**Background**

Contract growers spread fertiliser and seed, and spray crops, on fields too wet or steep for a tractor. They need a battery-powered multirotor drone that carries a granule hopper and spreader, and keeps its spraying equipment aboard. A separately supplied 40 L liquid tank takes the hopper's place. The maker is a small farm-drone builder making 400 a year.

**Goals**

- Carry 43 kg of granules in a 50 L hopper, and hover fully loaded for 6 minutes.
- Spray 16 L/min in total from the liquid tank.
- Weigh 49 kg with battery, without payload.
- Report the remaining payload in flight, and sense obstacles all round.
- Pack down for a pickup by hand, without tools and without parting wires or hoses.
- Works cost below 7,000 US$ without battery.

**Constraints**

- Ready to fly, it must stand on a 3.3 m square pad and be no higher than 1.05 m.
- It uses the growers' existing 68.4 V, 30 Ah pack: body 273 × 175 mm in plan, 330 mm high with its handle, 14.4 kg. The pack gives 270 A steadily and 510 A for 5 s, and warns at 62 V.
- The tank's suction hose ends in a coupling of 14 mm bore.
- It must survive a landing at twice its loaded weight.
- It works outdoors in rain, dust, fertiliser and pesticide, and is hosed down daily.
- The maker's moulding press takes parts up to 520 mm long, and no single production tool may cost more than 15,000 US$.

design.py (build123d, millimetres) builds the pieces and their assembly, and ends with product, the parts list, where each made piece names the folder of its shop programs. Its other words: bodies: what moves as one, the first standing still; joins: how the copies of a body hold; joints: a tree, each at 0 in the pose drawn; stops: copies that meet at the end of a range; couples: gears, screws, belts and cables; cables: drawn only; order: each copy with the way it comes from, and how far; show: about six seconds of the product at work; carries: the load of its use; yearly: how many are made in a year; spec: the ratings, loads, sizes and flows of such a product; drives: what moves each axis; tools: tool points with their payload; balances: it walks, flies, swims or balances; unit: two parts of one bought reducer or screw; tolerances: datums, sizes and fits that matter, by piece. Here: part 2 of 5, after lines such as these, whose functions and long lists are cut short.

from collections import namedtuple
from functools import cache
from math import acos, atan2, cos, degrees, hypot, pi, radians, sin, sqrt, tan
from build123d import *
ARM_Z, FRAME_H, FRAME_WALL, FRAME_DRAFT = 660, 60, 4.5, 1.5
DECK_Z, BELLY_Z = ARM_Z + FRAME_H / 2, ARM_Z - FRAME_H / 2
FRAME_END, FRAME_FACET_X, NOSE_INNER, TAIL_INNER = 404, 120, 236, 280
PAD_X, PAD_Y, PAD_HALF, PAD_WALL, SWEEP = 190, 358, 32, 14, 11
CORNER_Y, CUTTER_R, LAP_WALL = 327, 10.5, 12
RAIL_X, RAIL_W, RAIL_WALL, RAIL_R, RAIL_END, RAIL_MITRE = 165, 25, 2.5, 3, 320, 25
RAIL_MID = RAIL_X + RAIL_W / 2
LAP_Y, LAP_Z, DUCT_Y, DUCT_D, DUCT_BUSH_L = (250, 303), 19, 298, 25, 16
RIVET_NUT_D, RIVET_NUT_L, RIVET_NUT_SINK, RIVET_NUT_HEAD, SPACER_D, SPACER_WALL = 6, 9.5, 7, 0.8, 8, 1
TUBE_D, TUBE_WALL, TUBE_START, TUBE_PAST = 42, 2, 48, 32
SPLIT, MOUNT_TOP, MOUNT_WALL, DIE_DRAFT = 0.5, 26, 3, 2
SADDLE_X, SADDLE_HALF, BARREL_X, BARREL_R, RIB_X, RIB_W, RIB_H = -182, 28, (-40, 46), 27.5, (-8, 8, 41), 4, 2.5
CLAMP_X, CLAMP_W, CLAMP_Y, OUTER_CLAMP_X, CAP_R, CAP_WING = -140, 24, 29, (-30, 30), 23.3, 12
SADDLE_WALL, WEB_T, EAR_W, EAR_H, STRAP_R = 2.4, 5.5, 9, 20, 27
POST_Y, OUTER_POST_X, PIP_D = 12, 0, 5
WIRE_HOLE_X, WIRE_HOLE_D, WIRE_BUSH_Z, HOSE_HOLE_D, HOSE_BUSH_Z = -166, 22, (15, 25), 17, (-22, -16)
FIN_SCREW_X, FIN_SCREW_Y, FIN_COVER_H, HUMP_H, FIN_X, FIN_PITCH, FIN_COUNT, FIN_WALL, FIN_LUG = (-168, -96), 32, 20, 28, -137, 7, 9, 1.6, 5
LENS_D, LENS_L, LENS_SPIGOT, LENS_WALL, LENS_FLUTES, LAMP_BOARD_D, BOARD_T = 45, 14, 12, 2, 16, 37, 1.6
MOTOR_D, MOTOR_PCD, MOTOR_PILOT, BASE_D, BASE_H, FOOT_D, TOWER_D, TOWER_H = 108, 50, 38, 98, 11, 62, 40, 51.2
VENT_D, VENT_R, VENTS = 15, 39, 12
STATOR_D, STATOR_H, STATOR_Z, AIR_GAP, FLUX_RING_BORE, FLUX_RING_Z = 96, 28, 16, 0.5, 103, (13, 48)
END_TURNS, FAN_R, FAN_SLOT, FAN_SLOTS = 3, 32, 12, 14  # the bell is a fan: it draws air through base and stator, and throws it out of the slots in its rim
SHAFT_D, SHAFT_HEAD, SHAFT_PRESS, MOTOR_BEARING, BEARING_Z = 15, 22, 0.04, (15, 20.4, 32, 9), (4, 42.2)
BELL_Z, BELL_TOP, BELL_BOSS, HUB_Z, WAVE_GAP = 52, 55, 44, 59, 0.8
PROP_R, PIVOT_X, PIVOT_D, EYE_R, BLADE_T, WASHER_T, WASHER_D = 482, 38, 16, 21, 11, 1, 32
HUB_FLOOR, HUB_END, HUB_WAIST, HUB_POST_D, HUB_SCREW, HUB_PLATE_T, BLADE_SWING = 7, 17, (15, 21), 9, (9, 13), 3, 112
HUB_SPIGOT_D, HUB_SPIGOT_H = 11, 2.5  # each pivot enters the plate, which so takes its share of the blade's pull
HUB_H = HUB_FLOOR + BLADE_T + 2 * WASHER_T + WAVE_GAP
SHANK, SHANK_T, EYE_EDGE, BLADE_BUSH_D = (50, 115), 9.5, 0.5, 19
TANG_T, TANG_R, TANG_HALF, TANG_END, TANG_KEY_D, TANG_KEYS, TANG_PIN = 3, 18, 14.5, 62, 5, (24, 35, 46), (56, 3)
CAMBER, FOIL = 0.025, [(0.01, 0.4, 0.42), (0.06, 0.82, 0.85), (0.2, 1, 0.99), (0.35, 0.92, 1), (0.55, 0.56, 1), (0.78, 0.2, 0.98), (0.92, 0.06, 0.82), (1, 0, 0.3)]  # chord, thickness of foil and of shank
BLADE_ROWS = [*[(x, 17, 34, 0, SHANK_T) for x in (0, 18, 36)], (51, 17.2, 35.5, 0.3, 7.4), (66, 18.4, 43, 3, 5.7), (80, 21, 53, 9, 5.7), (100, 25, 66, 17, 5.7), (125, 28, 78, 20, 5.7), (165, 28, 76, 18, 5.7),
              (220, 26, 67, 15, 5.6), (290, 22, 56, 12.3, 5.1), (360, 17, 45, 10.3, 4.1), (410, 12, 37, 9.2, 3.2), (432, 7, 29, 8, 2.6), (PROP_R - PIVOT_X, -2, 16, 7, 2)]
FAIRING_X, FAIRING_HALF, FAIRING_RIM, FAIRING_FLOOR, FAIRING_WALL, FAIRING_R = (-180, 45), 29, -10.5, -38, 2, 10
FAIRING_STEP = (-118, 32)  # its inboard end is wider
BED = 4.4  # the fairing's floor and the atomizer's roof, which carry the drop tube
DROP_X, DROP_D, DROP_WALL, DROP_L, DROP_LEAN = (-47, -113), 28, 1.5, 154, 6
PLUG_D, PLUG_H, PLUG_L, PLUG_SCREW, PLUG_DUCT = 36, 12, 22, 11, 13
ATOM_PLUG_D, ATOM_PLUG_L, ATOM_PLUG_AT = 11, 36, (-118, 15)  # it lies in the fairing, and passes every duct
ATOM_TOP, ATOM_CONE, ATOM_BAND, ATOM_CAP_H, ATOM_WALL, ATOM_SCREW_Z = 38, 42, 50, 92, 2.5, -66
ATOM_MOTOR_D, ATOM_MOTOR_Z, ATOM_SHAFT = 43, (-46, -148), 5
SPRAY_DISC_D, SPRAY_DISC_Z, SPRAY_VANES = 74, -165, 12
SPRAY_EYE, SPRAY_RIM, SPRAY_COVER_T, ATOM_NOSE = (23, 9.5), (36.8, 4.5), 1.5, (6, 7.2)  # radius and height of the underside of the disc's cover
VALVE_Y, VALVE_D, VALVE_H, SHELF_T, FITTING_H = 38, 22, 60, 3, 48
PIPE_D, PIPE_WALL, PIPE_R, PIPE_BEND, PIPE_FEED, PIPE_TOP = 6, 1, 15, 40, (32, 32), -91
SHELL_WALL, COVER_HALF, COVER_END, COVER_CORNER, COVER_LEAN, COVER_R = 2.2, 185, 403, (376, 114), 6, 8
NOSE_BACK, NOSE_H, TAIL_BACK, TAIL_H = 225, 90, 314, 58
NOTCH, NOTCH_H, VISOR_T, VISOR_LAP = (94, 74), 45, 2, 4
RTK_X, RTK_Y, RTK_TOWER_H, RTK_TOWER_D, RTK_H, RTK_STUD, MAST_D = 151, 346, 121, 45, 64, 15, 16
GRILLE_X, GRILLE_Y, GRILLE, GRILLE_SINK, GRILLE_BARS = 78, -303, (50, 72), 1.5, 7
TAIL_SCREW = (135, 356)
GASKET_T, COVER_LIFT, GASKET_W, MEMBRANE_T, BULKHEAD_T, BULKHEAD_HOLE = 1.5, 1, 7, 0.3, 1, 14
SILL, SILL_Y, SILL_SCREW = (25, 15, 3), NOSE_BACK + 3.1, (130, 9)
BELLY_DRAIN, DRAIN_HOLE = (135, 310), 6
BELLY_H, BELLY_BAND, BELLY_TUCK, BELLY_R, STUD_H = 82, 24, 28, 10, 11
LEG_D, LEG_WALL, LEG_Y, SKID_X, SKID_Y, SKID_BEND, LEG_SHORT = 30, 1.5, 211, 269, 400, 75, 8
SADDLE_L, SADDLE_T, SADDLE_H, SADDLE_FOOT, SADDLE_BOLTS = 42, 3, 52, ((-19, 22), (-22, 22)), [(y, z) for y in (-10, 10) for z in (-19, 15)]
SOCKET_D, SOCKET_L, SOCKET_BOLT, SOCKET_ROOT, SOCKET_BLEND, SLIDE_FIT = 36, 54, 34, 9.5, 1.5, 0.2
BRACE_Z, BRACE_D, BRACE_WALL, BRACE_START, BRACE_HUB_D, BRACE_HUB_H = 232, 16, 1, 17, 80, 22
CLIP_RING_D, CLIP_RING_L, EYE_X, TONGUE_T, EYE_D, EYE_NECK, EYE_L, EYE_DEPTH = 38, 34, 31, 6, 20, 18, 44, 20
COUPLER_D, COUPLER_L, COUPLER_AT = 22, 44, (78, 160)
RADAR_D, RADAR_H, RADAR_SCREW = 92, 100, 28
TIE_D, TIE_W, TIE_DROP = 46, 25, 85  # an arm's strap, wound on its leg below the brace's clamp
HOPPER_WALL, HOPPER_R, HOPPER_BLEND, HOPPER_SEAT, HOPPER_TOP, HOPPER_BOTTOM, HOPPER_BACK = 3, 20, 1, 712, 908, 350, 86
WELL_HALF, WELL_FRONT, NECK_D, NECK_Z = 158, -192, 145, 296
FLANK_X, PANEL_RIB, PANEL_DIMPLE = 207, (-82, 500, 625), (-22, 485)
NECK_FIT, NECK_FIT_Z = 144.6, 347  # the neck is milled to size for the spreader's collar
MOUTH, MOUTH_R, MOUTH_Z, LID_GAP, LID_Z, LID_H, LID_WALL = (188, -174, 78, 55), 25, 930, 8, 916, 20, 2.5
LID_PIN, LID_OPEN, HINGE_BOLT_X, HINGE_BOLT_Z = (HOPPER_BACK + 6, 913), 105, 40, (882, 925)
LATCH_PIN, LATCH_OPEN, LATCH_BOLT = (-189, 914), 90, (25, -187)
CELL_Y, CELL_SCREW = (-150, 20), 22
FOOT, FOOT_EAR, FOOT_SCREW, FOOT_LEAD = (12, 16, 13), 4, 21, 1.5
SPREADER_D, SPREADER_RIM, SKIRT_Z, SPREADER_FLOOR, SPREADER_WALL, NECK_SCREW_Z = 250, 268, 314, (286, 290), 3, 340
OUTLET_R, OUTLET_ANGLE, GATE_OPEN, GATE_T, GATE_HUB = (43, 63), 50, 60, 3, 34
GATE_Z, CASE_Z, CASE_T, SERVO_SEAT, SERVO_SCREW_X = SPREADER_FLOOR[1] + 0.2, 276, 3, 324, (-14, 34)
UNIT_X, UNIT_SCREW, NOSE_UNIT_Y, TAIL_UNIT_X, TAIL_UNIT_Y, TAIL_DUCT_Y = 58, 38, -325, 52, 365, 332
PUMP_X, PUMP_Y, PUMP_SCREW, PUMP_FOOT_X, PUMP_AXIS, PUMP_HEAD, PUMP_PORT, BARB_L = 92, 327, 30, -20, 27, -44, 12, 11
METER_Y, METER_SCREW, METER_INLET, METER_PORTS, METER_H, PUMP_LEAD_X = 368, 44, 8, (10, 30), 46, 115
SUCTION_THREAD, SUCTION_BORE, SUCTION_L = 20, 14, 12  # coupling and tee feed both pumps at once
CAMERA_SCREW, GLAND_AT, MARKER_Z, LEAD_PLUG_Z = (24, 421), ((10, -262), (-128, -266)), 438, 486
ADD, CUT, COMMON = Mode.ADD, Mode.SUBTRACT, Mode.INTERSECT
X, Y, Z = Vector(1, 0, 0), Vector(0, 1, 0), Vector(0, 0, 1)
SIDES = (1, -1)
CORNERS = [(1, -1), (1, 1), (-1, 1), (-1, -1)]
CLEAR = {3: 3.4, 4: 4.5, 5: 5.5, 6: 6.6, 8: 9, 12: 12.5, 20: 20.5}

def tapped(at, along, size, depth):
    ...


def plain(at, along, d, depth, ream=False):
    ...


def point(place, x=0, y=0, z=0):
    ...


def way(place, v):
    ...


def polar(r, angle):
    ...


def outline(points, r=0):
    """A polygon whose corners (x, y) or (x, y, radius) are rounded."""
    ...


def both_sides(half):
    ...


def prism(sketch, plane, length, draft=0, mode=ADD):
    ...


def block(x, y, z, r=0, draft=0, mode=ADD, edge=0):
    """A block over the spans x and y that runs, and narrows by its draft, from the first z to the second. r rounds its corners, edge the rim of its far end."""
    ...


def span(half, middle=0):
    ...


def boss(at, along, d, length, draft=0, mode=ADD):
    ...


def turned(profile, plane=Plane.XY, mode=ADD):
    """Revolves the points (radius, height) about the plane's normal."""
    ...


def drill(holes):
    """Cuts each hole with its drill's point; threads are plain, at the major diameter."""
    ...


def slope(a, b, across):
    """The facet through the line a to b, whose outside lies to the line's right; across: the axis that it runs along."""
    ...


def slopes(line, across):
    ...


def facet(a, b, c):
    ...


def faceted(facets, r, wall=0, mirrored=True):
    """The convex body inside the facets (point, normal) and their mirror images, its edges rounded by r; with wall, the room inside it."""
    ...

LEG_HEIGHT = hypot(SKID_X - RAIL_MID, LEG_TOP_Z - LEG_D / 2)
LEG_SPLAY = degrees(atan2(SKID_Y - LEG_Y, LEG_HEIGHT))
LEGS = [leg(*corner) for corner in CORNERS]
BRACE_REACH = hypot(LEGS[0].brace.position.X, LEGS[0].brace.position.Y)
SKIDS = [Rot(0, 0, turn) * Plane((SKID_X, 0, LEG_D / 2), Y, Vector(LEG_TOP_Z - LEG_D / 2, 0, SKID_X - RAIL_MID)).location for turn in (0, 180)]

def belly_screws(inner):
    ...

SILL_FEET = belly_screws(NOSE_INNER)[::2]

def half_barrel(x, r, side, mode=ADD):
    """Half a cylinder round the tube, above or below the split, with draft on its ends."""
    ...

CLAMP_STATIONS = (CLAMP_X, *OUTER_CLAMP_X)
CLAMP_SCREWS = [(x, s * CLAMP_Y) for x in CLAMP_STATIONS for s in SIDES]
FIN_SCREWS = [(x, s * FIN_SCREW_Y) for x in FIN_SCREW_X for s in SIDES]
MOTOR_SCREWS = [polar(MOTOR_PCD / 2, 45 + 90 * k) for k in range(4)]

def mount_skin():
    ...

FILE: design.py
@cache
def mount_room():
    roof, (inner, middle, outer) = MOUNT_TOP - MOUNT_WALL, [span(WEB_T / 2, x) for x in CLAMP_STATIONS]
    with BuildPart() as room:
        boss((SADDLE_X - 5, 0, 0), X, TUBE_D, BARREL_X[1] - SADDLE_X + 10)
        for x in ((SADDLE_X + SADDLE_WALL, inner[0]), (inner[1], -86), (-83, BARREL_X[0] - 1)):
            block(x, span(SADDLE_HALF - SADDLE_WALL), (0, MOUNT_TOP - SADDLE_WALL), 5, DIE_DRAFT, edge=1.5)
        for x in ((BARREL_X[0] - 10, middle[0]), (middle[1], outer[0])):
            block(x, span(23.5), (0, roof), 4, DIE_DRAFT, edge=0.8)
        for x, y in CLAMP_SCREWS:
            boss((x, y, 0), Z, 3, 9, 1)
        boss((WIRE_HOLE_X, 0, roof - 1), Z, WIRE_HOLE_D + 0.5, MOUNT_WALL + 2, 3)
        boss((0, 0, roof - 1), Z, MOTOR_PILOT + 0.6, MOUNT_WALL + 2, 3)
    return room.part


def mount_holes():
    return [*[tapped((x, y, SPLIT), Z, 4, 13) for x, y in CLAMP_SCREWS], *[tapped((x, y, MOUNT_TOP), -Z, 3, 8) for x, y in FIN_SCREWS],
            *[plain((x, y, MOUNT_TOP), -Z, CLEAR[5], MOUNT_WALL + 0.5) for x, y in MOTOR_SCREWS]]


def casting(skin, room, holes=()):
    with BuildPart() as piece:
        add(skin)
        add(room, mode=CUT)
        if holes:
            drill(holes)
    return piece.part


def make_motor_mount():
    return casting(mount_skin(), mount_room(), mount_holes())


POST_END = FAIRING_FLOOR + BED
ATOM_PLUG_Z = POST_END + ATOM_PLUG_D / 2


def strap(x):
    """Half a ring with an ear for each screw."""
    half, seat_z = CLAMP_Y + EAR_W, -SPLIT - CAP_WING
    with BuildPart(mode=Mode.PRIVATE) as band:
        with BuildSketch(Plane.YZ.offset(x)) as section:
            Circle(STRAP_R)
            add(outline([(-half, 0), (-half, seat_z), (half, seat_z), (half, 0)]))
            fillet(section.vertices().filter_by(lambda v: v.Y < -1 and abs(v.X) < STRAP_R), 2.5)
        extrude(amount=EAR_W, both=True)
        block(span(EAR_W / 2 + 0.5, x), span(CLAMP_Y + EAR_W / 2), (-SPLIT, -STRAP_R - 1), 4, DIE_DRAFT, COMMON)
    add(band.part)


@cache
def cap_skin(outer):
    with BuildPart() as skin:
        half_barrel(BARREL_X if outer else span(CLAMP_W / 2, CLAMP_X), CAP_R, -1)
        for x in RIB_X if outer else ():
            half_barrel(span(RIB_W / 2 + 0.5, x), CAP_R + RIB_H - 0.5, -1)
        for x in OUTER_CLAMP_X if outer else (CLAMP_X,):
            strap(x)
        for s in SIDES:
            boss((OUTER_POST_X if outer else CLAMP_X, s * POST_Y, -16), -Z, 9, -POST_END - 16, 1.5)
    return skin.part


@cache
def cap_room(outer):
    with BuildPart() as room:
        boss((SADDLE_X, 0, 0), X, TUBE_D, 300)
        if outer:  # a pip that clocks the mount on the tube
            boss((OUTER_POST_X, 0, -TUBE_D / 2 - 0.5), Z, PIP_D, 2.5, 3, CUT)
    return room.part


def cap_holes(outer):
    return [*[plain((x, y, -SPLIT), -Z, CLEAR[4], CAP_WING + 1) for x, y in CLAMP_SCREWS if (x != CLAMP_X) == outer],
            *[tapped((OUTER_POST_X if outer else CLAMP_X, s * POST_Y, POST_END), Z, 4, 10) for s in SIDES]]


def make_outer_clamp():
    return casting(cap_skin(True), cap_room(True), cap_holes(True))


def make_inner_clamp():
    return casting(cap_skin(False), cap_room(False), cap_holes(False))


FIN_COVER_END, FIN_DUCT_END, FIN_DUCT_H = -72, -50, 11


def fin_cover_body(wall):
    half, low = SADDLE_HALF - 1 - wall, -bool(wall)
    with BuildPart() as body:
        with BuildPart() as long:
            block((SADDLE_X + 1 + wall, FIN_COVER_END - wall), span(half), (low, FIN_COVER_H - wall), 7 - wall, DIE_DRAFT)
            fillet(long.edges().group_by(Axis.Z)[-1], 3.5 - wall)
        with BuildPart() as hump:
            block((SADDLE_X + 2 + wall, FIN_X - 5 - wall), span(half - 1), (low, HUMP_H - wall), 9 - wall, 4)
            fillet(hump.edges().group_by(Axis.Z)[-1], 6 - wall)
        block((FIN_COVER_END - 10, FIN_DUCT_END - wall), span(17 - wall), (low, FIN_DUCT_H - wall), 5 - wall, 6)
    return body.part


@cache
def fin_cover_skin():
    with BuildPart() as skin:
        add(fin_cover_body(0))
        for k in range(FIN_COUNT):
            block(span(1.4, FIN_X + k * FIN_PITCH), span(22), (FIN_COVER_H - 1, HUMP_H - k / 2), 1, 3)
        for x in FIN_SCREW_X:
            block(span(4.2, x), span(FIN_SCREW_Y + 4), (0, FIN_LUG), 4, DIE_DRAFT)
    return skin.part


@cache
def fin_cover_room():
    with BuildPart() as room:
        add(fin_cover_body(FIN_WALL))
        block((FIN_DUCT_END - 8, FIN_DUCT_END + 3), span(9), (-1, 6), 1, 5)
    return room.part


def fin_cover_holes():
    return [plain((x, y, 0), Z, CLEAR[3], FIN_LUG + 1) for x, y in FIN_SCREWS]


def make_controller_cover():
    return casting(fin_cover_skin(), fin_cover_room(), fin_cover_holes())


LENS_BORE, LAMP_SEAT = TUBE_D / 2 - LENS_WALL, -3


@cache
def lens_skin():
    r, seat_r = LENS_D / 2, TUBE_D / 2
    with BuildPart() as skin:
        turned([(0, -LENS_SPIGOT), (seat_r - 0.12, -LENS_SPIGOT), (seat_r, 0), (r, 0), (r, 2), (r - 0.8, LENS_L - 2, 6), (0, LENS_L)])
        for k in range(LENS_FLUTES):
            boss((*polar(r + 1, 360 * (k + 0.5) / LENS_FLUTES), 2.5), Z, 4, LENS_L, -3, CUT)
    return skin.part


@cache
def lens_room():
    with BuildPart() as room:
        turned([(0, -LENS_SPIGOT - 1), (LENS_BORE + 0.1, -LENS_SPIGOT - 1), (LENS_BORE - 0.1, LAMP_SEAT), (LENS_BORE - 1.2, LAMP_SEAT), (LENS_BORE - 1.3, 1), (LENS_BORE - 1.5, LENS_L - 4, 4), (0, LENS_L - LENS_WALL)])
    return room.part


def make_lamp_lens():
    return casting(lens_skin(), lens_room())


def make_lamp_board():
    with BuildPart() as board:
        boss((0, 0, 0), Z, LAMP_BOARD_D, BOARD_T)
    return board.part


# ---------------------------------------------------------------- Motors and propellers

BASE_BELOW = [(MOTOR_PILOT / 2 - 0.5, -2.5), (MOTOR_PILOT / 2, -2), (MOTOR_PILOT / 2, 0), (FOOT_D / 2, 0), (FOOT_D / 2, 3), (BASE_D / 2, BASE_H - 2), (BASE_D / 2, BASE_H)]
BASE_ABOVE = [(TOWER_D / 2 + 1.5, BASE_H), (TOWER_D / 2 + 1.5, STATOR_Z), (TOWER_D / 2 - 0.02, STATOR_Z), (TOWER_D / 2 - 0.02, TOWER_H - 0.5), (TOWER_D / 2 - 0.52, TOWER_H)]
BEARING_SEAT = MOTOR_BEARING[2] / 2 - 0.005
BASE_UPPER_BORE = [(BEARING_SEAT + 0.4, TOWER_H), (BEARING_SEAT, TOWER_H - 0.4), (BEARING_SEAT, BEARING_Z[1]), (BEARING_SEAT - 2, BEARING_Z[1])]
BASE_LOWER_BORE = [(BEARING_SEAT - 2, BEARING_Z[0] + MOTOR_BEARING[3]), (BEARING_SEAT, BEARING_Z[0] + MOTOR_BEARING[3]), (BEARING_SEAT, -2.1), (BEARING_SEAT + 0.4, -2.5)]


def base_holes():
    return [*[tapped((x, y, 0), Z, 5, BASE_H + 1.5) for x, y in MOTOR_SCREWS], *[plain((*polar(VENT_R, 360 * k / VENTS), BASE_H), -Z, VENT_D, BASE_H) for k in range(VENTS)]]


def make_motor_base():
    """Its bearings go in with retaining compound, which holds them when it is hot."""
    with BuildPart() as base:
        turned([*BASE_BELOW, *BASE_ABOVE, *BASE_UPPER_BORE, *BASE_LOWER_BORE])
        drill(base_holes())
    return base.part


BELL_LIP = FLUX_RING_Z[1] - 3
BELL_BELOW = [(FLUX_RING_BORE / 2 - 0.52, BELL_LIP), (FLUX_RING_BORE / 2 - 0.02, BELL_LIP + 0.5), (FLUX_RING_BORE / 2 - 0.02, FLUX_RING_Z[1]), (MOTOR_D / 2, FLUX_RING_Z[1]), (MOTOR_D / 2, BELL_TOP - 1)]
BELL_ABOVE = [(MOTOR_D / 2 - 3, BELL_TOP), (BELL_BOSS / 2 + 3, BELL_TOP), (BELL_BOSS / 2, HUB_Z)]
BELL_INSIDE = [(SHAFT_D / 2, HUB_Z), (SHAFT_D / 2, BELL_Z), (FAN_R, BELL_Z), (FAN_R, FLUX_RING_Z[1]), (FLUX_RING_BORE / 2 - 2.5, FLUX_RING_Z[1]), (FLUX_RING_BORE / 2 - 2.5, BELL_LIP)]
HUB_SCREWS = [(i * HUB_SCREW[0], k * HUB_SCREW[1]) for i, k in CORNERS]


def bell_holes():
    return [tapped((x, y, HUB_Z), -Z, 4, HUB_Z - BELL_Z + 1.5) for x, y in HUB_SCREWS]


def make_motor_bell():
    with BuildPart() as bell:
        turned([*BELL_BELOW, *BELL_ABOVE, *BELL_INSIDE])
        with BuildSketch(Plane.XY.offset(BELL_LIP)):
            with PolarLocations((FAN_R + MOTOR_D / 2) / 2, FAN_SLOTS):
                Rectangle(MOTOR_D / 2 - FAN_R + 4, FAN_SLOT)
        extrude(amount=BELL_Z - BELL_LIP, mode=CUT)
        drill(bell_holes())
    return bell.part


SHAFT_TOP = HUB_Z + 3
SHAFT_OUTSIDE = [(SHAFT_D / 2 - 0.5, BEARING_Z[0]), (SHAFT_D / 2, BEARING_Z[0] + 0.5), (SHAFT_D / 2, BELL_Z), ((SHAFT_D + SHAFT_PRESS) / 2, BELL_Z + 0.5), ((SHAFT_D + SHAFT_PRESS) / 2, HUB_Z),
                 (SHAFT_HEAD / 2 - 0.02, HUB_Z), (SHAFT_HEAD / 2 - 0.02, SHAFT_TOP - 0.5), (SHAFT_HEAD / 2 - 0.52, SHAFT_TOP)]
SHAFT_HOLE = tapped((0, 0, BEARING_Z[0]), Z, 6, 13)


def make_motor_shaft():
    with BuildPart() as shaft:
        turned([(0, BEARING_Z[0]), *SHAFT_OUTSIDE, (0, SHAFT_TOP)])
        drill([SHAFT_HOLE])
    return shaft.part


def hub_outline():
    (x, y), end = HUB_WAIST, PIVOT_X + HUB_END
    return outline(both_sides([(x, -y, 30), (end, 1 - HUB_END, 15), (end, HUB_END - 1, 15), (x, y, 30)]))


HUB_WINDOW, HUB_RECESS, HUB_SPIGOT_FIT = 14, 3.5, HUB_SPIGOT_D - 0.15


def hub_holes():
    return [*[tapped((s * PIVOT_X, 0, HUB_H + HUB_SPIGOT_H), -Z, 8, HUB_H + HUB_SPIGOT_H + 2.5) for s in SIDES], *[plain((x, y, HUB_H), -Z, CLEAR[4], HUB_H + 1) for x, y in HUB_SCREWS], plain((0, 0, HUB_FLOOR), -Z, HUB_WINDOW, HUB_FLOOR)]


def make_propeller_hub():
    with BuildPart() as hub:
        prism(hub_outline(), Plane.XY, HUB_FLOOR)
        for at in HUB_SCREWS:
            boss((*at, HUB_FLOOR), Z, HUB_POST_D, HUB_H - HUB_FLOOR)
        for s in SIDES:
            boss((s * PIVOT_X, 0, HUB_FLOOR), Z, PIVOT_D, HUB_H - HUB_FLOOR)
            boss((s * PIVOT_X, 0, HUB_H), Z, HUB_SPIGOT_FIT, HUB_SPIGOT_H)
        boss((0, 0, 0), Z, SHAFT_HEAD, HUB_RECESS, mode=CUT)
        drill(hub_holes())
    return hub.part


HUB_PLATE_HOLES = [*[((s * PIVOT_X, 0), HUB_SPIGOT_D) for s in SIDES], *[(at, CLEAR[4]) for at in HUB_SCREWS], ((0, 0), HUB_WINDOW)]


def make_hub_plate():
    with BuildPart() as plate:
        prism(hub_outline(), Plane.XY, HUB_PLATE_T)
        drill([plain((*at, 0), Z, d, HUB_PLATE_T + 1) for at, d in HUB_PLATE_HOLES])
    return plate.part


def blade_section(x, lead, chord, angle, thick, hand):
    """A cambered aerofoil with a blunt trailing edge; at the root it is even, and filled out to a bar."""
    full = min(1, max(0, (SHANK[1] - x) / (SHANK[1] - SHANK[0])))
    form = [(u, foil + full * (bar - foil)) for u, foil, bar in FOIL]
    at = lambda u, z: (x, hand * (lead - u * chord), (lead - u * chord) * tan(radians(angle)) + 4 * CAMBER * (1 - full) * chord * u * (1 - u) + z)
    above, below = [[at(u, s * (thick * h + u**3 * (1 - h)) / 2) for u, h in form] for s in SIDES]
    skin = Edge.make_spline([Vector(p) for p in (*above[::-1], at(0, 0), *below)], parameters=[-sqrt(u) for u, _ in form[::-1]] + [0] + [sqrt(u) for u, _ in form])
    return Face(Wire([skin, Edge.make_line(below[-1], above[-1])]))


@cache
def aerofoil(hand):
    with BuildPart() as part:
        loft([blade_section(*row, hand) for row in BLADE_ROWS])
    return part.part


BLADE_HEEL = 0.5 - EYE_R  # where the mould's gate is cut off
BLADE_BUSH_BORE, BLADE_BUSH_PRESS = PIVOT_D + 0.1, 0.04
TANG_HOLES = [*[((x, s * TANG_HALF / 2), TANG_KEY_D) for x in TANG_KEYS for s in SIDES], ((TANG_PIN[0], 0), TANG_PIN[1])]
TANG_BORE = plain((0, 0, TANG_T), -Z, BLADE_BUSH_D, TANG_T + 2, ream=True)


def tang_outline():
    with BuildSketch(mode=Mode.PRIVATE) as sketch:
        Circle(TANG_R)
        add(outline([(0, -TANG_HALF), (TANG_END, -TANG_HALF, 7), (TANG_END, TANG_HALF, 7), (0, TANG_HALF)]))
        fillet(sketch.vertices().filter_by(lambda v: 5 < v.X < TANG_R and abs(v.Y) > 1), 10)
    return sketch.sketch


def make_blade_tang():
    with BuildPart() as tang:
        prism(tang_outline(), Plane.XY, TANG_T)
        drill([TANG_BORE, *[plain((*at, 0), Z, d, TANG_T + 1) for at, d in TANG_HOLES]])
    return tang.part


def make_blade_bush():
    bore, r = BLADE_BUSH_BORE / 2, (BLADE_BUSH_D + BLADE_BUSH_PRESS) / 2
    return revolved([(bore, 0), (r, 0), (r, BLADE_T), (bore, BLADE_T)])


@cache
def blade_skin(hand):
    half, eye = BLADE_T / 2, Plane((0, 0, 0), -X, Z)
    with BuildPart() as skin:
        add(aerofoil(hand))
        turned([(0, half), (EYE_R - 0.1, half, EYE_EDGE), (EYE_R, 0), (EYE_R - 0.1, -half, EYE_EDGE), (0, -half)], eye)
        prism(outline([(-EYE_R - 1, -half), (BLADE_HEEL + 0.06, -half), (BLADE_HEEL, 0), (BLADE_HEEL + 0.06, half), (-EYE_R - 1, half)]), Plane.XZ.offset(-EYE_R), 2 * EYE_R, mode=CUT)
        boss((TANG_PIN[0], 0, TANG_T / 2), -Z, TANG_PIN[1], BLADE_T, mode=CUT)  # the mould's pin, which holds the tang in line
    return skin.part


def blade(hand):
    with BuildPart() as part:
        add(blade_skin(hand))
        add(Pos(0, 0, -TANG_T / 2) * make_blade_tang(), mode=CUT)
        boss((0, 0, -BLADE_T / 2), Z, BLADE_BUSH_D + BLADE_BUSH_PRESS, BLADE_T, mode=CUT)
    return part.part


def make_ccw_blade():
    return blade(1)


def make_cw_blade():
    return blade(-1)


# ---------------------------------------------------------------- Atomizers

FAIRING_SCREWS = [(x, s * POST_Y) for x in (CLAMP_X, OUTER_POST_X) for s in SIDES]


def fairing_body(wall):
    with BuildPart() as body:
        for start, end, half in ((FAIRING_X[0] + 2 * FAIRING_R, FAIRING_X[1], FAIRING_HALF), (FAIRING_X[0], *FAIRING_STEP)):
            block((start + wall, end - wall), span(half - wall), (FAIRING_RIM + wall / 2, FAIRING_FLOOR + wall), FAIRING_R + 3 - wall, 2, edge=FAIRING_R - wall)
    return body.part


@cache
def fairing_skin():
    return fairing_body(0)


@cache
def fairing_room():
    """The drop tube hangs at one of two stations; the holes of the other drain the fairing."""
    holes = [*[(at, CLEAR[4]) for at in FAIRING_SCREWS], *[((x, 0), PLUG_DUCT) for x in DROP_X], *[((x + s * PLUG_SCREW, 0), CLEAR[4]) for x in DROP_X for s in SIDES], ((WIRE_HOLE_X - 1, 0), 10)]
    with BuildPart() as room:
        add(fairing_body(FAIRING_WALL))
        split(bisect_by=Plane.XY.offset(POST_END), keep=Keep.TOP)
        boss((FAIRING_X[0] - 2, 0, 0), X, TUBE_D + 1, 18, mode=ADD)
        boss((FAIRING_X[1] + 2, 0, 0), -X, 2 * (CAP_R + RIB_H), 18, mode=ADD)
        for x in CLAMP_STATIONS:
            block(span(EAR_W / 2 + 2, x), span(CLAMP_Y + EAR_W), (FAIRING_RIM + 1, -SPLIT - CAP_WING - 5.5), 0, 5)
        for (x, y), d in holes:
            boss((x, y, FAIRING_FLOOR - 1), Z, d, BED + 2)
    return room.part


def make_nozzle_fairing():
    return casting(fairing_skin(), fairing_room())


PLUG_FACE = Rot(DROP_LEAN, 0, 0)
PLUG_SPIGOT = DROP_D / 2 - DROP_WALL - 0.05
PLUG_OUTSIDE = [(PLUG_SPIGOT - 0.5, -PLUG_H - PLUG_L), (PLUG_SPIGOT, -PLUG_H - PLUG_L + 0.5), (PLUG_SPIGOT, -PLUG_H), (DROP_D / 2 + 1, -PLUG_H), (PLUG_D / 2, -5), (PLUG_D / 2, 3)]
PLUG_HOLES = [plain((0, 0, -PLUG_H - PLUG_L), Z, 22, PLUG_L - 3), plain((0, 0, -PLUG_H - PLUG_L), Z, PLUG_DUCT, PLUG_H + PLUG_L + 4)]


def plug_screw_holes():
    return [tapped((s * PLUG_SCREW, 0, 0), -way(PLUG_FACE, Z), 4, 7.5) for s in SIDES]


def make_drop_plug():
    with BuildPart() as plug:
        turned([(0, -PLUG_H - PLUG_L), *PLUG_OUTSIDE, (0, 3)])
        split(bisect_by=Plane(PLUG_FACE), keep=Keep.BOTTOM)
        drill(PLUG_HOLES)
        drill(plug_screw_holes())
    return plug.part

@cache
def atomizer_skin():
    r, low = ATOM_BAND / 2, -ATOM_CAP_H
    with BuildPart() as skin:
        turned([(0, 0), (ATOM_TOP / 2, 0, 1.5), (r - 1.5, -ATOM_CONE), (r - 1.5, ATOM_MOTOR_Z[0] + 2), (r - 0.6, ATOM_MOTOR_Z[0] + 1), (r, low), (0, low)])
        for angle in (45, 135, 225, 270, 315):
            prism(outline([(r - 2, -1.3), (r + 2.5, -1.1), (r + 2.5, 1.1), (r - 2, 1.3)]), Plane((0, 0, low), polar(1, angle), Z), ATOM_CAP_H - ATOM_CONE - 6, 0.6)
        block(span(14), (r - 8, VALVE_Y + 13), (low, low + SHELF_T), 6, 2)
        for s in SIDES:
            block(span(1.1, s * 12.6), (r - 6, VALVE_Y + 2), (low, low + 26), 0, 0.6)
    return skin.part


@cache
def atomizer_room():
    r, low = ATOM_MOTOR_D / 2, -ATOM_CAP_H
    with BuildPart() as room:
        turned([(0, -BED), (ATOM_TOP / 2 - ATOM_WALL + 0.2, -BED, 1), (r - 1, -ATOM_CONE), (r - 0.9, ATOM_MOTOR_Z[0]), (r + 0.05, ATOM_MOTOR_Z[0]), (r + 0.5, low - 1), (0, low - 1)])
        for x, d in ((0, PLUG_DUCT), (PLUG_SCREW, CLEAR[4]), (-PLUG_SCREW, CLEAR[4])):
            boss((x, 0, 1), -Z, d, BED + 2)
        boss((0, VALVE_Y, low - 1), Z, CLEAR[12], SHELF_T + 2)
    return room.part


def atomizer_holes():
    return [plain((s * ATOM_BAND / 2, 0, ATOM_SCREW_Z), -s * X, CLEAR[3], 5) for s in SIDES]


def make_atomizer_cap():
    return casting(atomizer_skin(), atomizer_room(), atomizer_holes())


SPRAY_HUB_H, SPRAY_FLAT = 12, 2


def make_spray_disc():
    r = SPRAY_DISC_D / 2
    with BuildPart() as disc:
        for k in range(SPRAY_VANES):
            prism(outline([(SPRAY_EYE[0] + 0.5, -0.8), (r - 1, -0.8), (r - 1, 0.8), (SPRAY_EYE[0] + 0.5, 0.8)]), Plane((0, 0, 1.5), polar(1, 360 * k / SPRAY_VANES), Z), SPRAY_EYE[1], 1)
        turned([(0, 0), (SPRAY_RIM[0], 0), SPRAY_RIM, SPRAY_EYE, (0, SPRAY_EYE[1])], mode=COMMON)
        turned([(0, 0), (r, 0), (r - 0.2, 2), (5.2, 2, 1), (4.8, SPRAY_HUB_H), (0, SPRAY_HUB_H)])
        with BuildSketch(Plane.XY.offset(2)):
            Circle(ATOM_SHAFT / 2 + 0.01)
            with Locations((SPRAY_FLAT + 2.01, 0)):
                Rectangle(4, 8, mode=CUT)
        extrude(amount=SPRAY_HUB_H, taper=-0.6, mode=CUT)
        boss((0, 0, 0), Z, CLEAR[3], 3, mode=CUT)
    return disc.part


def make_disc_cover():
    """Welded on the vanes. All that is poured into its eye has to leave between them, at the rim."""
    (eye, high), (rim, low), t = SPRAY_EYE, SPRAY_RIM, SPRAY_COVER_T
    with BuildPart() as cover:
        turned([SPRAY_EYE, SPRAY_RIM, (rim - 0.05, low + t), (eye + 0.05, high + t)])
    return cover.part


def bent_tube(line, r, d, wall):
    with BuildPart() as tube:
        with BuildLine() as path:
            FilletPolyline(*line, radius=r)
        with BuildSketch(Plane(line[0], z_dir=Vector(line[1]) - Vector(line[0]))):
            Circle(d / 2)
            Circle(d / 2 - wall, mode=CUT)
        sweep(path=path.wire())
    return tube.part


PIPE_CORNER = PIPE_R * tan(radians(PIPE_BEND / 2))
PIPE_KNEE = Vector(0, 0, -PIPE_FEED[0] - PIPE_CORNER)
PIPE_END = PIPE_KNEE - Vector(0, *polar(PIPE_CORNER + PIPE_FEED[1], 90 - PIPE_BEND))


def make_feed_pipe():
    """It slants in under the motor, and ends inside the eye of the disc's cover, below its edge. Its thread goes into the valve with sealant, which also keeps its aim."""
    return bent_tube([(0, 0, 0), PIPE_KNEE, PIPE_END], PIPE_R, PIPE_D, PIPE_WALL)

# ---------------------------------------------------------------- Covers and bellies

def cover_facets(back, shoulder, brow, top, crown):
    """A cover, nose first: upright to its shoulder at the sides and to its brow in front, then sloping to the crown (x, y) of its flat top."""
    lean, (corner_y, corner_x) = tan(radians(COVER_LEAN)), COVER_CORNER
    brow_y, shoulder_x = -COVER_END + brow * lean, COVER_HALF - 3
    return [*slopes([(0, -20), (COVER_HALF + 1, -20)], "y"), *slopes([(COVER_HALF, 0), (shoulder_x, shoulder), (crown[0], top), (0, top)], "y"),
            *slopes([(-back, 0), (-back - 3, top)], "x"), *slopes([(crown[1], top), (brow_y, brow), (-COVER_END, 0)], "x"),
            facet((corner_x, -COVER_END, 0), (COVER_HALF, -corner_y, 0), (corner_x, brow_y, brow)),
            facet((corner_x, brow_y, brow), (COVER_HALF, -corner_y + brow * lean, brow), (corner_x, crown[1] - 2, top))]


NOSE_FACETS = cover_facets(NOSE_BACK, 58, 56, NOSE_H, (116, -348))
TAIL_FACETS = cover_facets(TAIL_BACK, 38, 52, TAIL_H, (150, -385))


def notch():
    prism(outline(both_sides([(NOTCH[0] + 0.5, -1), (NOTCH[1], NOTCH_H, 5)])), Plane.XZ.offset(COVER_END - 12), 16)


def nose_body(wall):
    with BuildPart() as body:
        add(faceted(NOSE_FACETS, COVER_R, wall))
        block(span(46 - wall), (-346 + wall, -250 - wall), (NOSE_H - 4, NOSE_H + 3 - wall), 8 - wall, 20)
        for s in SIDES:
            foot, top = RTK_TOWER_D / 2 + 5.5 - wall, RTK_TOWER_D / 2 - wall
            turned([(0, 40), (foot, 40), (top, RTK_TOWER_H - wall, 3.5 - wall), (0, RTK_TOWER_H - wall)], Plane((s * RTK_X, -RTK_Y, 0), Y, Z))
            fillet(body.edges(Select.NEW), COVER_R + wall)
        split(bisect_by=Plane.XY.offset(-bool(wall)), keep=Keep.TOP)
    return body.part


@cache
def nose_skin():
    with BuildPart() as skin:
        add(nose_body(0))
        for s in SIDES:
            block(span(GRILLE[0] / 2 + 0.3, s * GRILLE_X), span(GRILLE[1] / 2 + 0.7, GRILLE_Y), (NOSE_H + 1, NOSE_H - GRILLE_SINK - MEMBRANE_T), 5, 2, CUT)
    return skin.part


@cache
def nose_room():
    with BuildPart() as room:
        add(nose_body(SHELL_WALL))
        for s in SIDES:
            block(span(GRILLE[0] / 2 + 2, s * GRILLE_X), span(GRILLE[1] / 2 + 2, GRILLE_Y), (NOSE_H - 2, NOSE_H - 3.5), 6, 10, CUT)
            block(span(GRILLE[0] / 2 - 4, s * GRILLE_X), span(GRILLE[1] / 2 - 4, GRILLE_Y), (NOSE_H - 5, NOSE_H + 1), 3, 2)
            boss((s * RTK_X, -RTK_Y, RTK_TOWER_H - 4), Z, CLEAR[12], 5)
        notch()
    return room.part


def nose_cover_holes():
    return [plain((s * SILL_SCREW[0], -NOSE_BACK - 0.15, SILL_SCREW[1] - COVER_LIFT), -Y, CLEAR[4], SHELL_WALL + 1) for s in SIDES]


def make_nose_cover():
    return casting(nose_skin(), nose_room(), nose_cover_holes())


def sill_holes():
    return [*[plain((x, -y - SILL_Y, SILL[2]), -Z, CLEAR[4], SILL[2] + 1) for x, y in SILL_FEET], *[tapped((s * SILL_SCREW[0], 0, SILL_SCREW[1]), Y, 4, SILL[2] + 1.5) for s in SIDES]]


def make_cover_sill():
    """An angle that closes the floor of the avionics bay from the deck to the cover's back wall, and takes that wall's screws."""
    wide, high, t = SILL
    with BuildPart() as sill:
        prism(outline([(0, 0), (wide, 0), (wide, t), (t, t), (t, high), (0, high)]), Plane.YZ.offset(-RAIL_X), 2 * RAIL_X)
        drill(sill_holes())
    return sill.part


def gasket_outline(back):
    """Under a cover's rim. It is wide over the rails, where it closes the gaps at their ends; at the nose cover's back the sill takes its place."""
    (corner_y, corner_x), x, y, rail = COVER_CORNER, COVER_HALF + 1, COVER_END + 0.5, RAIL_X - 3
    outer = [(x, 1.5 - back, 6), (x, -corner_y - 1), (corner_x, -y)]
    inner = [(corner_x - 1, GASKET_W - y), (x - GASKET_W, GASKET_W - corner_y - 3), (x - GASKET_W, -CORNER_Y - 4), (rail, -CORNER_Y - 4)]
    if back == TAIL_BACK:
        return outline(both_sides(outer), 2) - outline(both_sides([*inner, (rail, -back - 3.5)]), 2)
    inner += [(rail, -DUCT_Y), (RAIL_X + 0.5, -DUCT_Y + 10), (RAIL_X + 0.5, 1.5 - back)]
    left = [*[(-p[0], *p[1:]) for p in outer[::-1]], *[(-u, v) for u, v in inner[::-1]]]
    return outline([*outer, *left, *inner], 2)


def gasket(back):
    with BuildPart() as foam:
        prism(gasket_outline(back), Plane.XY, GASKET_T)
    return foam.part


def make_nose_gasket():
    return gasket(NOSE_BACK)


def make_tail_gasket():
    return gasket(TAIL_BACK)


def tail_body(wall):
    with BuildPart() as body:
        add(faceted(TAIL_FACETS, COVER_R, wall))
        split(bisect_by=Plane.XY.offset(-bool(wall)), keep=Keep.TOP)
        for s in SIDES:  # wells for its screws
            boss((s * TAIL_SCREW[0], -TAIL_SCREW[1], -COVER_LIFT - 1 if wall else SHELL_WALL), Z, 10 + 1.6 * wall, TAIL_H + 4, -2, CUT)
    return body.part


@cache
def tail_skin():
    with BuildPart() as skin:
        add(tail_body(0))
        for s in SIDES:  # the wells stand on the deck, and so limit the gasket's squeeze
            boss((s * TAIL_SCREW[0], -TAIL_SCREW[1], 0), -Z, 12, COVER_LIFT, 3)
    return skin.part


@cache
def tail_room():
    with BuildPart() as room:
        add(tail_body(SHELL_WALL))
        for s in SIDES:
            boss((s * TAIL_SCREW[0], -TAIL_SCREW[1], -2), Z, CLEAR[4], SHELL_WALL + 3)
        notch()
    return room.part


def make_tail_cover():
    return casting(tail_skin(), tail_room())


VISOR = Pos(0, -COVER_END, 0) * Rot(90 - COVER_LEAN, 0, 0) * Pos(0, 0.6, -SHELL_WALL - VISOR_T)


def make_visor():
    with BuildPart() as visor:
        prism(outline(both_sides([(NOTCH[0] + VISOR_LAP, 0, 1), (NOTCH[1] + VISOR_LAP - 1, NOTCH_H + VISOR_LAP - 1, 5)])), Plane.XY, VISOR_T)
        for k in range(5):
            block(span(NOTCH[0] - 10 - 3.5 * k), span(0.8, 8 + 7.5 * k), (VISOR_T, VISOR_T + 2), 0.6, 3)
    return visor.part


def make_grille():
    with BuildPart() as grille:
        block(span(GRILLE[0] / 2), span(GRILLE[1] / 2), (0, 2), 5)
        for k in range(GRILLE_BARS):
            x = (k - (GRILLE_BARS - 1) / 2) * 6.6
            block(span(1, x), span(GRILLE[1] / 2 - 3), (2, 4.5), 0.8, 3)
            if k:
                block(span(1.2, x - 3.3), span(GRILLE[1] / 2 - 6), (0, 2), 1, mode=CUT)
    return grille.part


def belly_body(inner, wall):
    half, end, low = COVER_HALF - 1, -COVER_END, -BELLY_H
    corner_y, band = PAD_Y + PAD_HALF - 3, -BELLY_BAND
    facets = [*slopes([(0, low), (half - BELLY_TUCK, low), (half - 1, band), (half, 0)], "y"), slope((half, 20), (0, 20), "y"),
              *slopes([(end, 0), (end + 1, band), (end + BELLY_TUCK, low)], "x"), slope((-inner - 5, low), (-inner, 0), "x"),
              facet((FRAME_FACET_X, end, 0), (FRAME_FACET_X, end + 1.5, band), (half, -corner_y, 0)),
              facet((FRAME_FACET_X, end + 1.5, band), (FRAME_FACET_X, end + BELLY_TUCK + 3, low), (half, -corner_y + 1.5, band))]
    with BuildPart() as body:
        add(faceted(facets, BELLY_R, wall))
        split(bisect_by=Plane.XY.offset(bool(wall)), keep=Keep.BOTTOM)
        for x, y in belly_screws(inner):
            out = 1 if y > -FRAME_END + 20 else -1
            grow = 8 + 0.9 * wall
            block(span(grow, x), sorted((y - out * grow, y + out * 30)), (low - 1, 0 if wall else -SHELL_WALL), grow - 0.5, 2, CUT)
    return body.part


def belly_studs(inner):
    """Bosses on the floor: for radio and payload driver in the nose, for pumps and flow meter in the tail."""
    if inner == NOSE_INNER:
        return [(s * UNIT_X + k * UNIT_SCREW, NOSE_UNIT_Y) for s, k in CORNERS]
    return [*[(s * (PUMP_X + PUMP_FOOT_X), -PUMP_Y + k * PUMP_SCREW) for s, k in CORNERS], *[(s * METER_SCREW, -METER_Y) for s in SIDES]]


@cache
def belly_skin(inner):
    return belly_body(inner, 0)


@cache
def belly_room(inner):
    floor = -BELLY_H + SHELL_WALL
    with BuildPart() as room:
        add(belly_body(inner, SHELL_WALL))
        for x, y in belly_studs(inner):
            boss((x, y, floor - 1), Z, 7.5, STUD_H + 1, 1, CUT)
            boss((x, y, floor + STUD_H + 1), -Z, 2.9, STUD_H + 1, 0.5)
        for x, y in belly_screws(inner):
            boss((x, y, 1), -Z, CLEAR[4], SHELL_WALL + 2)
        for s in SIDES:  # drains
            boss((s * BELLY_DRAIN[0], -BELLY_DRAIN[1], -BELLY_H - 1), Z, 3, SHELL_WALL + 2)
        ports, thread_d = (GLAND_AT, 12) if inner == NOSE_INNER else ([(0, -PUMP_Y)], SUCTION_THREAD)
        for x, y in ports:
            boss((x, y, -BELLY_H - 1), Z, CLEAR[thread_d], SHELL_WALL + 2)
    return room.part


def make_nose_belly():
    return casting(belly_skin(NOSE_INNER), belly_room(NOSE_INNER))


def make_tail_belly():
    return casting(belly_skin(TAIL_INNER), belly_room(TAIL_INNER))


BULKHEAD_DUCTS = [*[(s * x, METER_Y) for x in METER_PORTS for s in SIDES], *[(s * PUMP_LEAD_X, PUMP_Y) for s in SIDES]]
BULKHEAD_HOLES = [*[((x, -y), CLEAR[4]) for x, y in belly_screws(TAIL_INNER)], *[(at, BULKHEAD_HOLE) for at in BULKHEAD_DUCTS],
                  *[((s * BELLY_DRAIN[0], BELLY_DRAIN[1]), DRAIN_HOLE) for s in SIDES]]


def bulkhead_outline():
    half = COVER_HALF - 1
    return outline(both_sides([(half, TAIL_INNER), (half, PAD_Y + PAD_HALF - 3), (FRAME_FACET_X, COVER_END)]), BELLY_R)


def make_bulkhead():
    """It lies between tail frame and belly, and shuts the pumps and every hose joint off from the distribution board. Two one-way drains let out what condenses above it."""
    with BuildPart() as plate:
        prism(bulkhead_outline(), Plane.XY, BULKHEAD_T)
        drill([plain((*at, 0), Z, d, BULKHEAD_T + 1) for at, d in BULKHEAD_HOLES])
    return plate.part


MAST_H, MAST_STUD, MAST_RELIEF = COVER_LIFT + RTK_TOWER_H - SHELL_WALL, 12, 2
MAST_OUTSIDE = [(3.1, -MAST_STUD), (4, -MAST_STUD + 0.9), (4, -MAST_RELIEF), (3.1, -MAST_RELIEF), (3.1, 0), (MAST_D / 2, 0), (MAST_D / 2, MAST_H - 0.5), (MAST_D / 2 - 0.5, MAST_H)]
MAST_HOLES = [plain((0, 0, MAST_H), -Z, 10.25, MAST_H - 14), tapped((0, 0, MAST_H), -Z, 12, 16)]
MAST_OUTLET = plain((0, MAST_D / 2, 24), -Y, 7, MAST_D + 1)


def make_antenna_mast():
    with BuildPart() as mast:
        turned([(0, -MAST_STUD), *MAST_OUTSIDE, (0, MAST_H)])
        drill(MAST_HOLES)
        drill([MAST_OUTLET])
    return mast.part


# ---------------------------------------------------------------- Landing gear

LEG_LENGTH = hypot(LEG_HEIGHT, SKID_Y - LEG_Y) - LEG_SHORT


def skid_holes():
    sockets = [SKIDS[0].inverse() * each.socket for each in LEGS[:2]]
    return [plain(point(s, 0, LEG_D / 2, SOCKET_BOLT), -way(s, Y), CLEAR[5], LEG_D + 1) for s in sockets]


def make_skid():
    x, y = polar(LEG_LENGTH, 90 + LEG_SPLAY)
    with BuildPart() as skid:
        add(bent_tube([(-SKID_Y - x, y, 0), (-SKID_Y, 0, 0), (SKID_Y, 0, 0), (SKID_Y + x, y, 0)], SKID_BEND, LEG_D, LEG_WALL))
        drill(skid_holes())
    return skid.part


SADDLE_INNER = RAIL_W / 2 + 0.1
SADDLES = [Pos(sx * RAIL_MID, sy * LEG_Y, BELLY_Z) * Rot(0, 0, 180 * (sx < 0)) for sx, sy in CORNERS]


def leg_axis(hand):
    """The leg in its socket, whose x points away from the frame. hand: 1 if the leg leans to the socket's +y."""
    k = CORNERS.index((1, hand))
    return SADDLES[k].inverse() * LEGS[k].socket


def saddle_holes():
    return [plain((SADDLE_INNER + SADDLE_T, y, z + FRAME_H / 2), -X, CLEAR[5], 2 * (SADDLE_INNER + SADDLE_T) + 1) for y, z in SADDLE_BOLTS]


def leg_bolt_hole(hand):
    return plain(point(leg_axis(hand), 0, SOCKET_D / 2, SOCKET_BOLT), -way(leg_axis(hand), Y), CLEAR[5], SOCKET_D + 1)


def leg_socket(hand):
    """One piece: two cheeks that straddle the rail, a wedge under it, and the socket, which is 2.5 times as strong in bending as the leg."""
    axis, r, blend = Plane(leg_axis(hand)), SOCKET_D / 2, SOCKET_BLEND
    with BuildPart() as socket:
        block(*SADDLE_FOOT, (0, -SOCKET_L), 3)
        split(bisect_by=axis.offset(SOCKET_ROOT), keep=Keep.BOTTOM)
        for s in SIDES:
            block(span(SADDLE_T / 2, s * (SADDLE_INNER + SADDLE_T / 2)), span(SADDLE_L / 2), (0, SADDLE_H))
        boss(axis.offset(SOCKET_ROOT).origin, axis.z_dir, SOCKET_D, SOCKET_L - SOCKET_ROOT)
        fillet(socket.edges().filter_by(GeomType.CIRCLE).filter_by(lambda e: abs(e.radius - r) < 0.01).sort_by(Axis.Z)[-1], blend)
        boss(axis.offset(LEG_SHORT).origin, axis.z_dir, LEG_D + SLIDE_FIT, SOCKET_L, mode=CUT)
        drill([*saddle_holes(), leg_bolt_hole(hand)])
    return socket.part


def make_left_hand_socket():
    return leg_socket(1)


def make_right_hand_socket():
    return leg_socket(-1)


FORK_HALF, FORK_END, SLIT = TONGUE_T / 2 + 5.5, EYE_X + 10, TONGUE_T + 1.1
BRACE_CLAMP_HOLE = plain((EYE_X, FORK_HALF, 0), -Y, CLEAR[5], 2 * FORK_HALF + 1)


def brace_clamp_section():
    with BuildSketch(mode=Mode.PRIVATE) as sketch:
        Circle(CLIP_RING_D / 2)
        add(outline([(0, -FORK_HALF), (FORK_END, -FORK_HALF, 2), (FORK_END, FORK_HALF, 2), (0, FORK_HALF)]))
        fillet(sketch.vertices().filter_by(lambda v: 10 < v.X < CLIP_RING_D / 2), 4)
        Circle(LEG_D / 2 + 0.06, mode=CUT)
    return sketch.sketch


def make_brace_clamp():
    """A slit ring: the brace's bolt draws it shut on the leg before the slit closes on the brace's tongue."""
    with BuildPart() as clamp:
        prism(brace_clamp_section(), Plane.XY.offset(-CLIP_RING_L / 2), CLIP_RING_L)
        block((0, FORK_END), span(SLIT / 2), span(CLIP_RING_L / 2), mode=CUT)
        drill([BRACE_CLAMP_HOLE])
    return clamp.part


def make_arm_strap():
    """It ties the folded nose or tail arm to the leg. Here it is wound up for the flight, its buckle on the outside."""
    with BuildPart() as wound:
        boss((0, 0, -TIE_W / 2), Z, TIE_D, TIE_W)
        block((-TIE_D / 2 - 10, 2 - TIE_D / 2), span(23), span(16), 3)
        boss((0, 0, -TIE_W / 2), Z, LEG_D + 0.12, TIE_W, mode=CUT)
    return wound.part


EYE_OUTSIDE = [(EYE_D / 2 - 3, -9), (EYE_D / 2, -6), (EYE_D / 2, EYE_L - 2), (EYE_D / 2 - 1, EYE_L)]
EYE_BORE = plain((0, 0, EYE_L), -Z, BRACE_D + 0.1, EYE_DEPTH)
EYE_HOLE = plain((TONGUE_T / 2, 0, 0), -X, CLEAR[5], TONGUE_T + 1)


def make_brace_end():
    with BuildPart() as end:
        turned([(0, -9), *EYE_OUTSIDE, (0, EYE_L)])
        for s in SIDES:
            block(sorted((s * TONGUE_T / 2, s * EYE_D)), span(EYE_D), (-10, EYE_NECK), mode=CUT)
        drill([EYE_BORE, EYE_HOLE])
    return end.part


BRACE_L = round(BRACE_REACH - (EYE_L - EYE_DEPTH) - BRACE_START - 1)


def tube(d, wall, length):
    with BuildPart() as piece:
        boss((0, 0, 0), Z, d, length)
        boss((0, 0, 0), Z, d - 2 * wall, length, mode=CUT)
    return piece.part


SPACER_L = RAIL_W - RAIL_WALL


def make_rail_spacer():
    """It keeps a saddle's bolt from crushing the rail, and is glued in so that it stays when the bolt is drawn."""
    return tube(SPACER_D, SPACER_WALL, SPACER_L)


def make_brace():
    return tube(BRACE_D, BRACE_WALL, BRACE_L)


COUPLER_OUTSIDE = [(COUPLER_D / 2 - 2, 0), (COUPLER_D / 2, 4), (COUPLER_D / 2, COUPLER_L - 4), (COUPLER_D / 2 - 2, COUPLER_L)]


def make_brace_sleeve():
    with BuildPart() as sleeve:
        turned([(BRACE_D / 2 + 0.05, 0), *COUPLER_OUTSIDE, (BRACE_D / 2 + 0.05, COUPLER_L)])
    return sleeve.part


BRACE_HUB_OUTSIDE = [(BRACE_HUB_D / 2 - 1, -BRACE_HUB_H / 2), (BRACE_HUB_D / 2, 1 - BRACE_HUB_H / 2), (BRACE_HUB_D / 2, BRACE_HUB_H / 2 - 1), (BRACE_HUB_D / 2 - 1, BRACE_HUB_H / 2)]
BRACE_HUB_BORE, RADAR_SINK = 22, 8
RADAR_SCREWS = [(s * RADAR_SCREW, 0) for s in SIDES]


def brace_hub_holes():
    inward = [way(each.brace, Z) for each in LEGS]
    return [*[plain(-v * (BRACE_HUB_D / 2), v, BRACE_D + 0.1, BRACE_HUB_D / 2 - BRACE_START) for v in inward], *[plain((x, y, BRACE_HUB_H / 2), -Z, CLEAR[5], BRACE_HUB_H + 1) for x, y in RADAR_SCREWS]]


def make_brace_hub():
    with BuildPart() as hub:
        turned([(BRACE_HUB_BORE / 2, -BRACE_HUB_H / 2), *BRACE_HUB_OUTSIDE, (BRACE_HUB_BORE / 2, BRACE_HUB_H / 2)])
        for x, y in RADAR_SCREWS:
            boss((x, y, BRACE_HUB_H / 2), -Z, 10, RADAR_SINK, mode=CUT)
        drill(brace_hub_holes())
    return hub.part


# ---------------------------------------------------------------- Hopper

def mouth_plan(grow):
    x, front, back, corner = MOUTH
    cut = corner + grow * (2 - sqrt(2))
    return both_sides([(x + grow - cut, front - grow), (x + grow, front - grow + cut), (x + grow, back + grow - cut), (x + grow - cut, back + grow)])


@cache
def hopper_body(wall):
    low, seat_z, top, back = HOPPER_BOTTOM, HOPPER_SEAT, HOPPER_TOP, HOPPER_BACK
    well = [*slopes([(0, low), (80, low), (WELL_HALF - 3, 416), (WELL_HALF, seat_z + 40), (0, seat_z + 40)], "y"),
            *slopes([(WELL_FRONT, seat_z), (WELL_FRONT + 4, 446), (-84, low)], "x"), slope((back - 4, low), (back - 2, seat_z), "x"),
            slope((WELL_HALF - 34, WELL_FRONT), (WELL_HALF, WELL_FRONT + 34), "z"), slope((WELL_HALF, back - 46), (WELL_HALF - 42, back - 4), "z")]
    head = [*slopes([(0, seat_z), (198, seat_z), (229, 782), (234, 858), (206, top), (0, top)], "y"), slope((back, seat_z), (back, top), "x"),
            *slopes([(-206, top), (-234, 862), (-232, 815), (-221, 745), (-198, seat_z)], "x"), slope((238, -130), (208, back), "z"), slope((178, -234), (240, -196), "z"),
            facet((178, -234, 862), (240, -196, 856), (166, -206, top))]
    panel = [slope((WELL_HALF - 7, 640), (WELL_HALF - 7, 455), "y"), slope((WELL_HALF - 7, 455), (WELL_HALF + 20, 440), "y"), slope((WELL_HALF + 20, 655), (WELL_HALF - 7, 640), "y"),
             slope((WELL_HALF + 40, 0), (WELL_HALF + 40, 1), "y"), slope((WELL_HALF - 7, -105), (WELL_HALF + 20, -120), "z"), slope((WELL_HALF + 20, 25), (WELL_HALF - 7, 10), "z")]
    flank = [slope((FLANK_X, top), (FLANK_X, seat_z), "y"), slope((FLANK_X + 60, seat_z), (FLANK_X + 60, top), "y"), slope((back + 20, seat_z), (back + 20, top), "x"), slope((0, seat_z), (1, seat_z), "y"),
             slope((1, top + 20), (0, top + 20), "y"), facet((FLANK_X, -85, 740), (FLANK_X + 30, -70, 900), (FLANK_X, -35, 900))]
    (y, foot, tip), x = PANEL_RIB, WELL_HALF - 2
    rib = [*slopes([(x - 15, foot - 15), (x, foot), (x, tip), (x - 15, tip + 15), (x - 15, foot - 15)], "y"), slope((x - 15, y - 24), (x, y - 9), "z"), slope((x, y + 9), (x - 15, y + 24), "z")]
    crease = [(-250, 840), (-225, 830), (-250, 780)]
    with BuildPart() as body:
        add(faceted(well, HOPPER_R, wall))
        add(faceted(head, HOPPER_R, wall))
        fillet(body.edges(Select.NEW), HOPPER_BLEND + wall)
        prism(outline(mouth_plan(-wall), MOUTH_R - wall), Plane.XY.offset(top - 20), MOUTH_Z - top + 20)
        fillet(body.edges(Select.NEW), HOPPER_BLEND + wall)
        boss((0, 0, low + 16), -Z, NECK_D - 2 * wall, low + 16 - NECK_Z)
        fillet(body.edges(Select.NEW), HOPPER_BLEND + wall)
        for feature, mode in ((faceted(panel, 6, -wall, False), CUT), (faceted(flank, 12, -wall, False), CUT), (faceted(rib, 5, wall, False), ADD)):
            add([feature, feature.mirror(Plane.YZ)], mode=mode)
        for s in SIDES:
            boss((s * (WELL_HALF - 6), *PANEL_DIMPLE), -s * X, 12 + 2 * wall / cos(radians(30)), 4 + wall, 30, CUT)
        with BuildSketch(Plane.YZ):
            add(outline(crease, 4))
            if wall:
                offset(amount=wall)
        extrude(amount=260, both=True, mode=CUT)
    return body.part


NECK_SCREWS = (30, 150, 210, 330)
FOOT_NUTS = [(s * RAIL_MID, y + k * FOOT_SCREW) for s in SIDES for y in CELL_Y for k in SIDES]


def hopper_holes():
    return [*[plain((s * HINGE_BOLT_X, HOPPER_BACK, HINGE_BOLT_Z[0]), -Y, CLEAR[4], HOPPER_WALL + 1) for s in SIDES],
            *[plain((s * LATCH_BOLT[0], LATCH_BOLT[1], HOPPER_TOP), -Z, CLEAR[4], HOPPER_WALL + 1) for s in SIDES],
            *[plain((*polar(NECK_FIT / 2, a), NECK_SCREW_Z), -Vector(polar(1, a)), RIVET_NUT_D, HOPPER_WALL + 1) for a in NECK_SCREWS],
            *[plain((*at, HOPPER_SEAT), Z, RIVET_NUT_D, HOPPER_WALL + 1)._replace(sink=RIVET_NUT_SINK) for at in FOOT_NUTS]]


def make_hopper():
    with BuildPart() as hopper:
        add(hopper_body(0))
        add(hopper_body(HOPPER_WALL), mode=CUT)
        turned([(NECK_FIT / 2, NECK_Z), (NECK_D, NECK_Z), (NECK_D, NECK_FIT_Z), (NECK_FIT / 2, NECK_FIT_Z)], mode=CUT)
        drill(hopper_holes())
    return hopper.part


WIPER_FLANGE = NECK_Z - 1.5


def make_gate_wiper():
    """Pushed into the hopper's neck. Its lip rides on the gate inside the teeth, and keeps the granules out of them."""
    bore, lip, gate = NECK_D / 2 - HOPPER_WALL, OUTLET_R[1] + 1.5, GATE_Z + GATE_T - 0.2
    with BuildPart() as wiper:
        turned([(lip + 0.2, gate), (lip + 1.5, gate), (lip + 3, WIPER_FLANGE), (NECK_FIT / 2, WIPER_FLANGE), (NECK_FIT / 2 - 0.02, NECK_Z), (bore + 0.3, NECK_Z), (bore + 0.1, NECK_Z + 7),
                (bore - 0.4, NECK_Z + 8), (bore - 1.4, NECK_Z + 8), (bore - 2, NECK_Z + 2), (lip, WIPER_FLANGE)])
    return wiper.part


LID_PANEL, LID_GRIP, LID_SINK = (22, 160, 92), (58, 132, 48), 7
LID_MID = (MOUTH[1] + MOUTH[2]) / 2


def lid_body(wall):
    top = LID_H - wall
    with BuildPart() as body:
        prism(outline(mouth_plan(LID_GAP - wall), 30 - wall), Plane.XY.offset(-bool(wall)), top + bool(wall), 1)
        fillet(body.edges().group_by(Axis.Z)[-1], 4 - wall)
        for s in SIDES:
            block(sorted((s * (LID_PANEL[0] - wall), s * (LID_PANEL[1] + wall))), span(LID_PANEL[2] + wall, LID_MID), (top + 0.1, top - LID_SINK), 26 + wall, 25, CUT)
            block(sorted((s * (LID_GRIP[0] + wall), s * (LID_GRIP[1] - wall))), span(LID_GRIP[2] - wall, LID_MID), (top - LID_SINK - 0.1, top - 2), 16 - wall, 25)
    return body.part
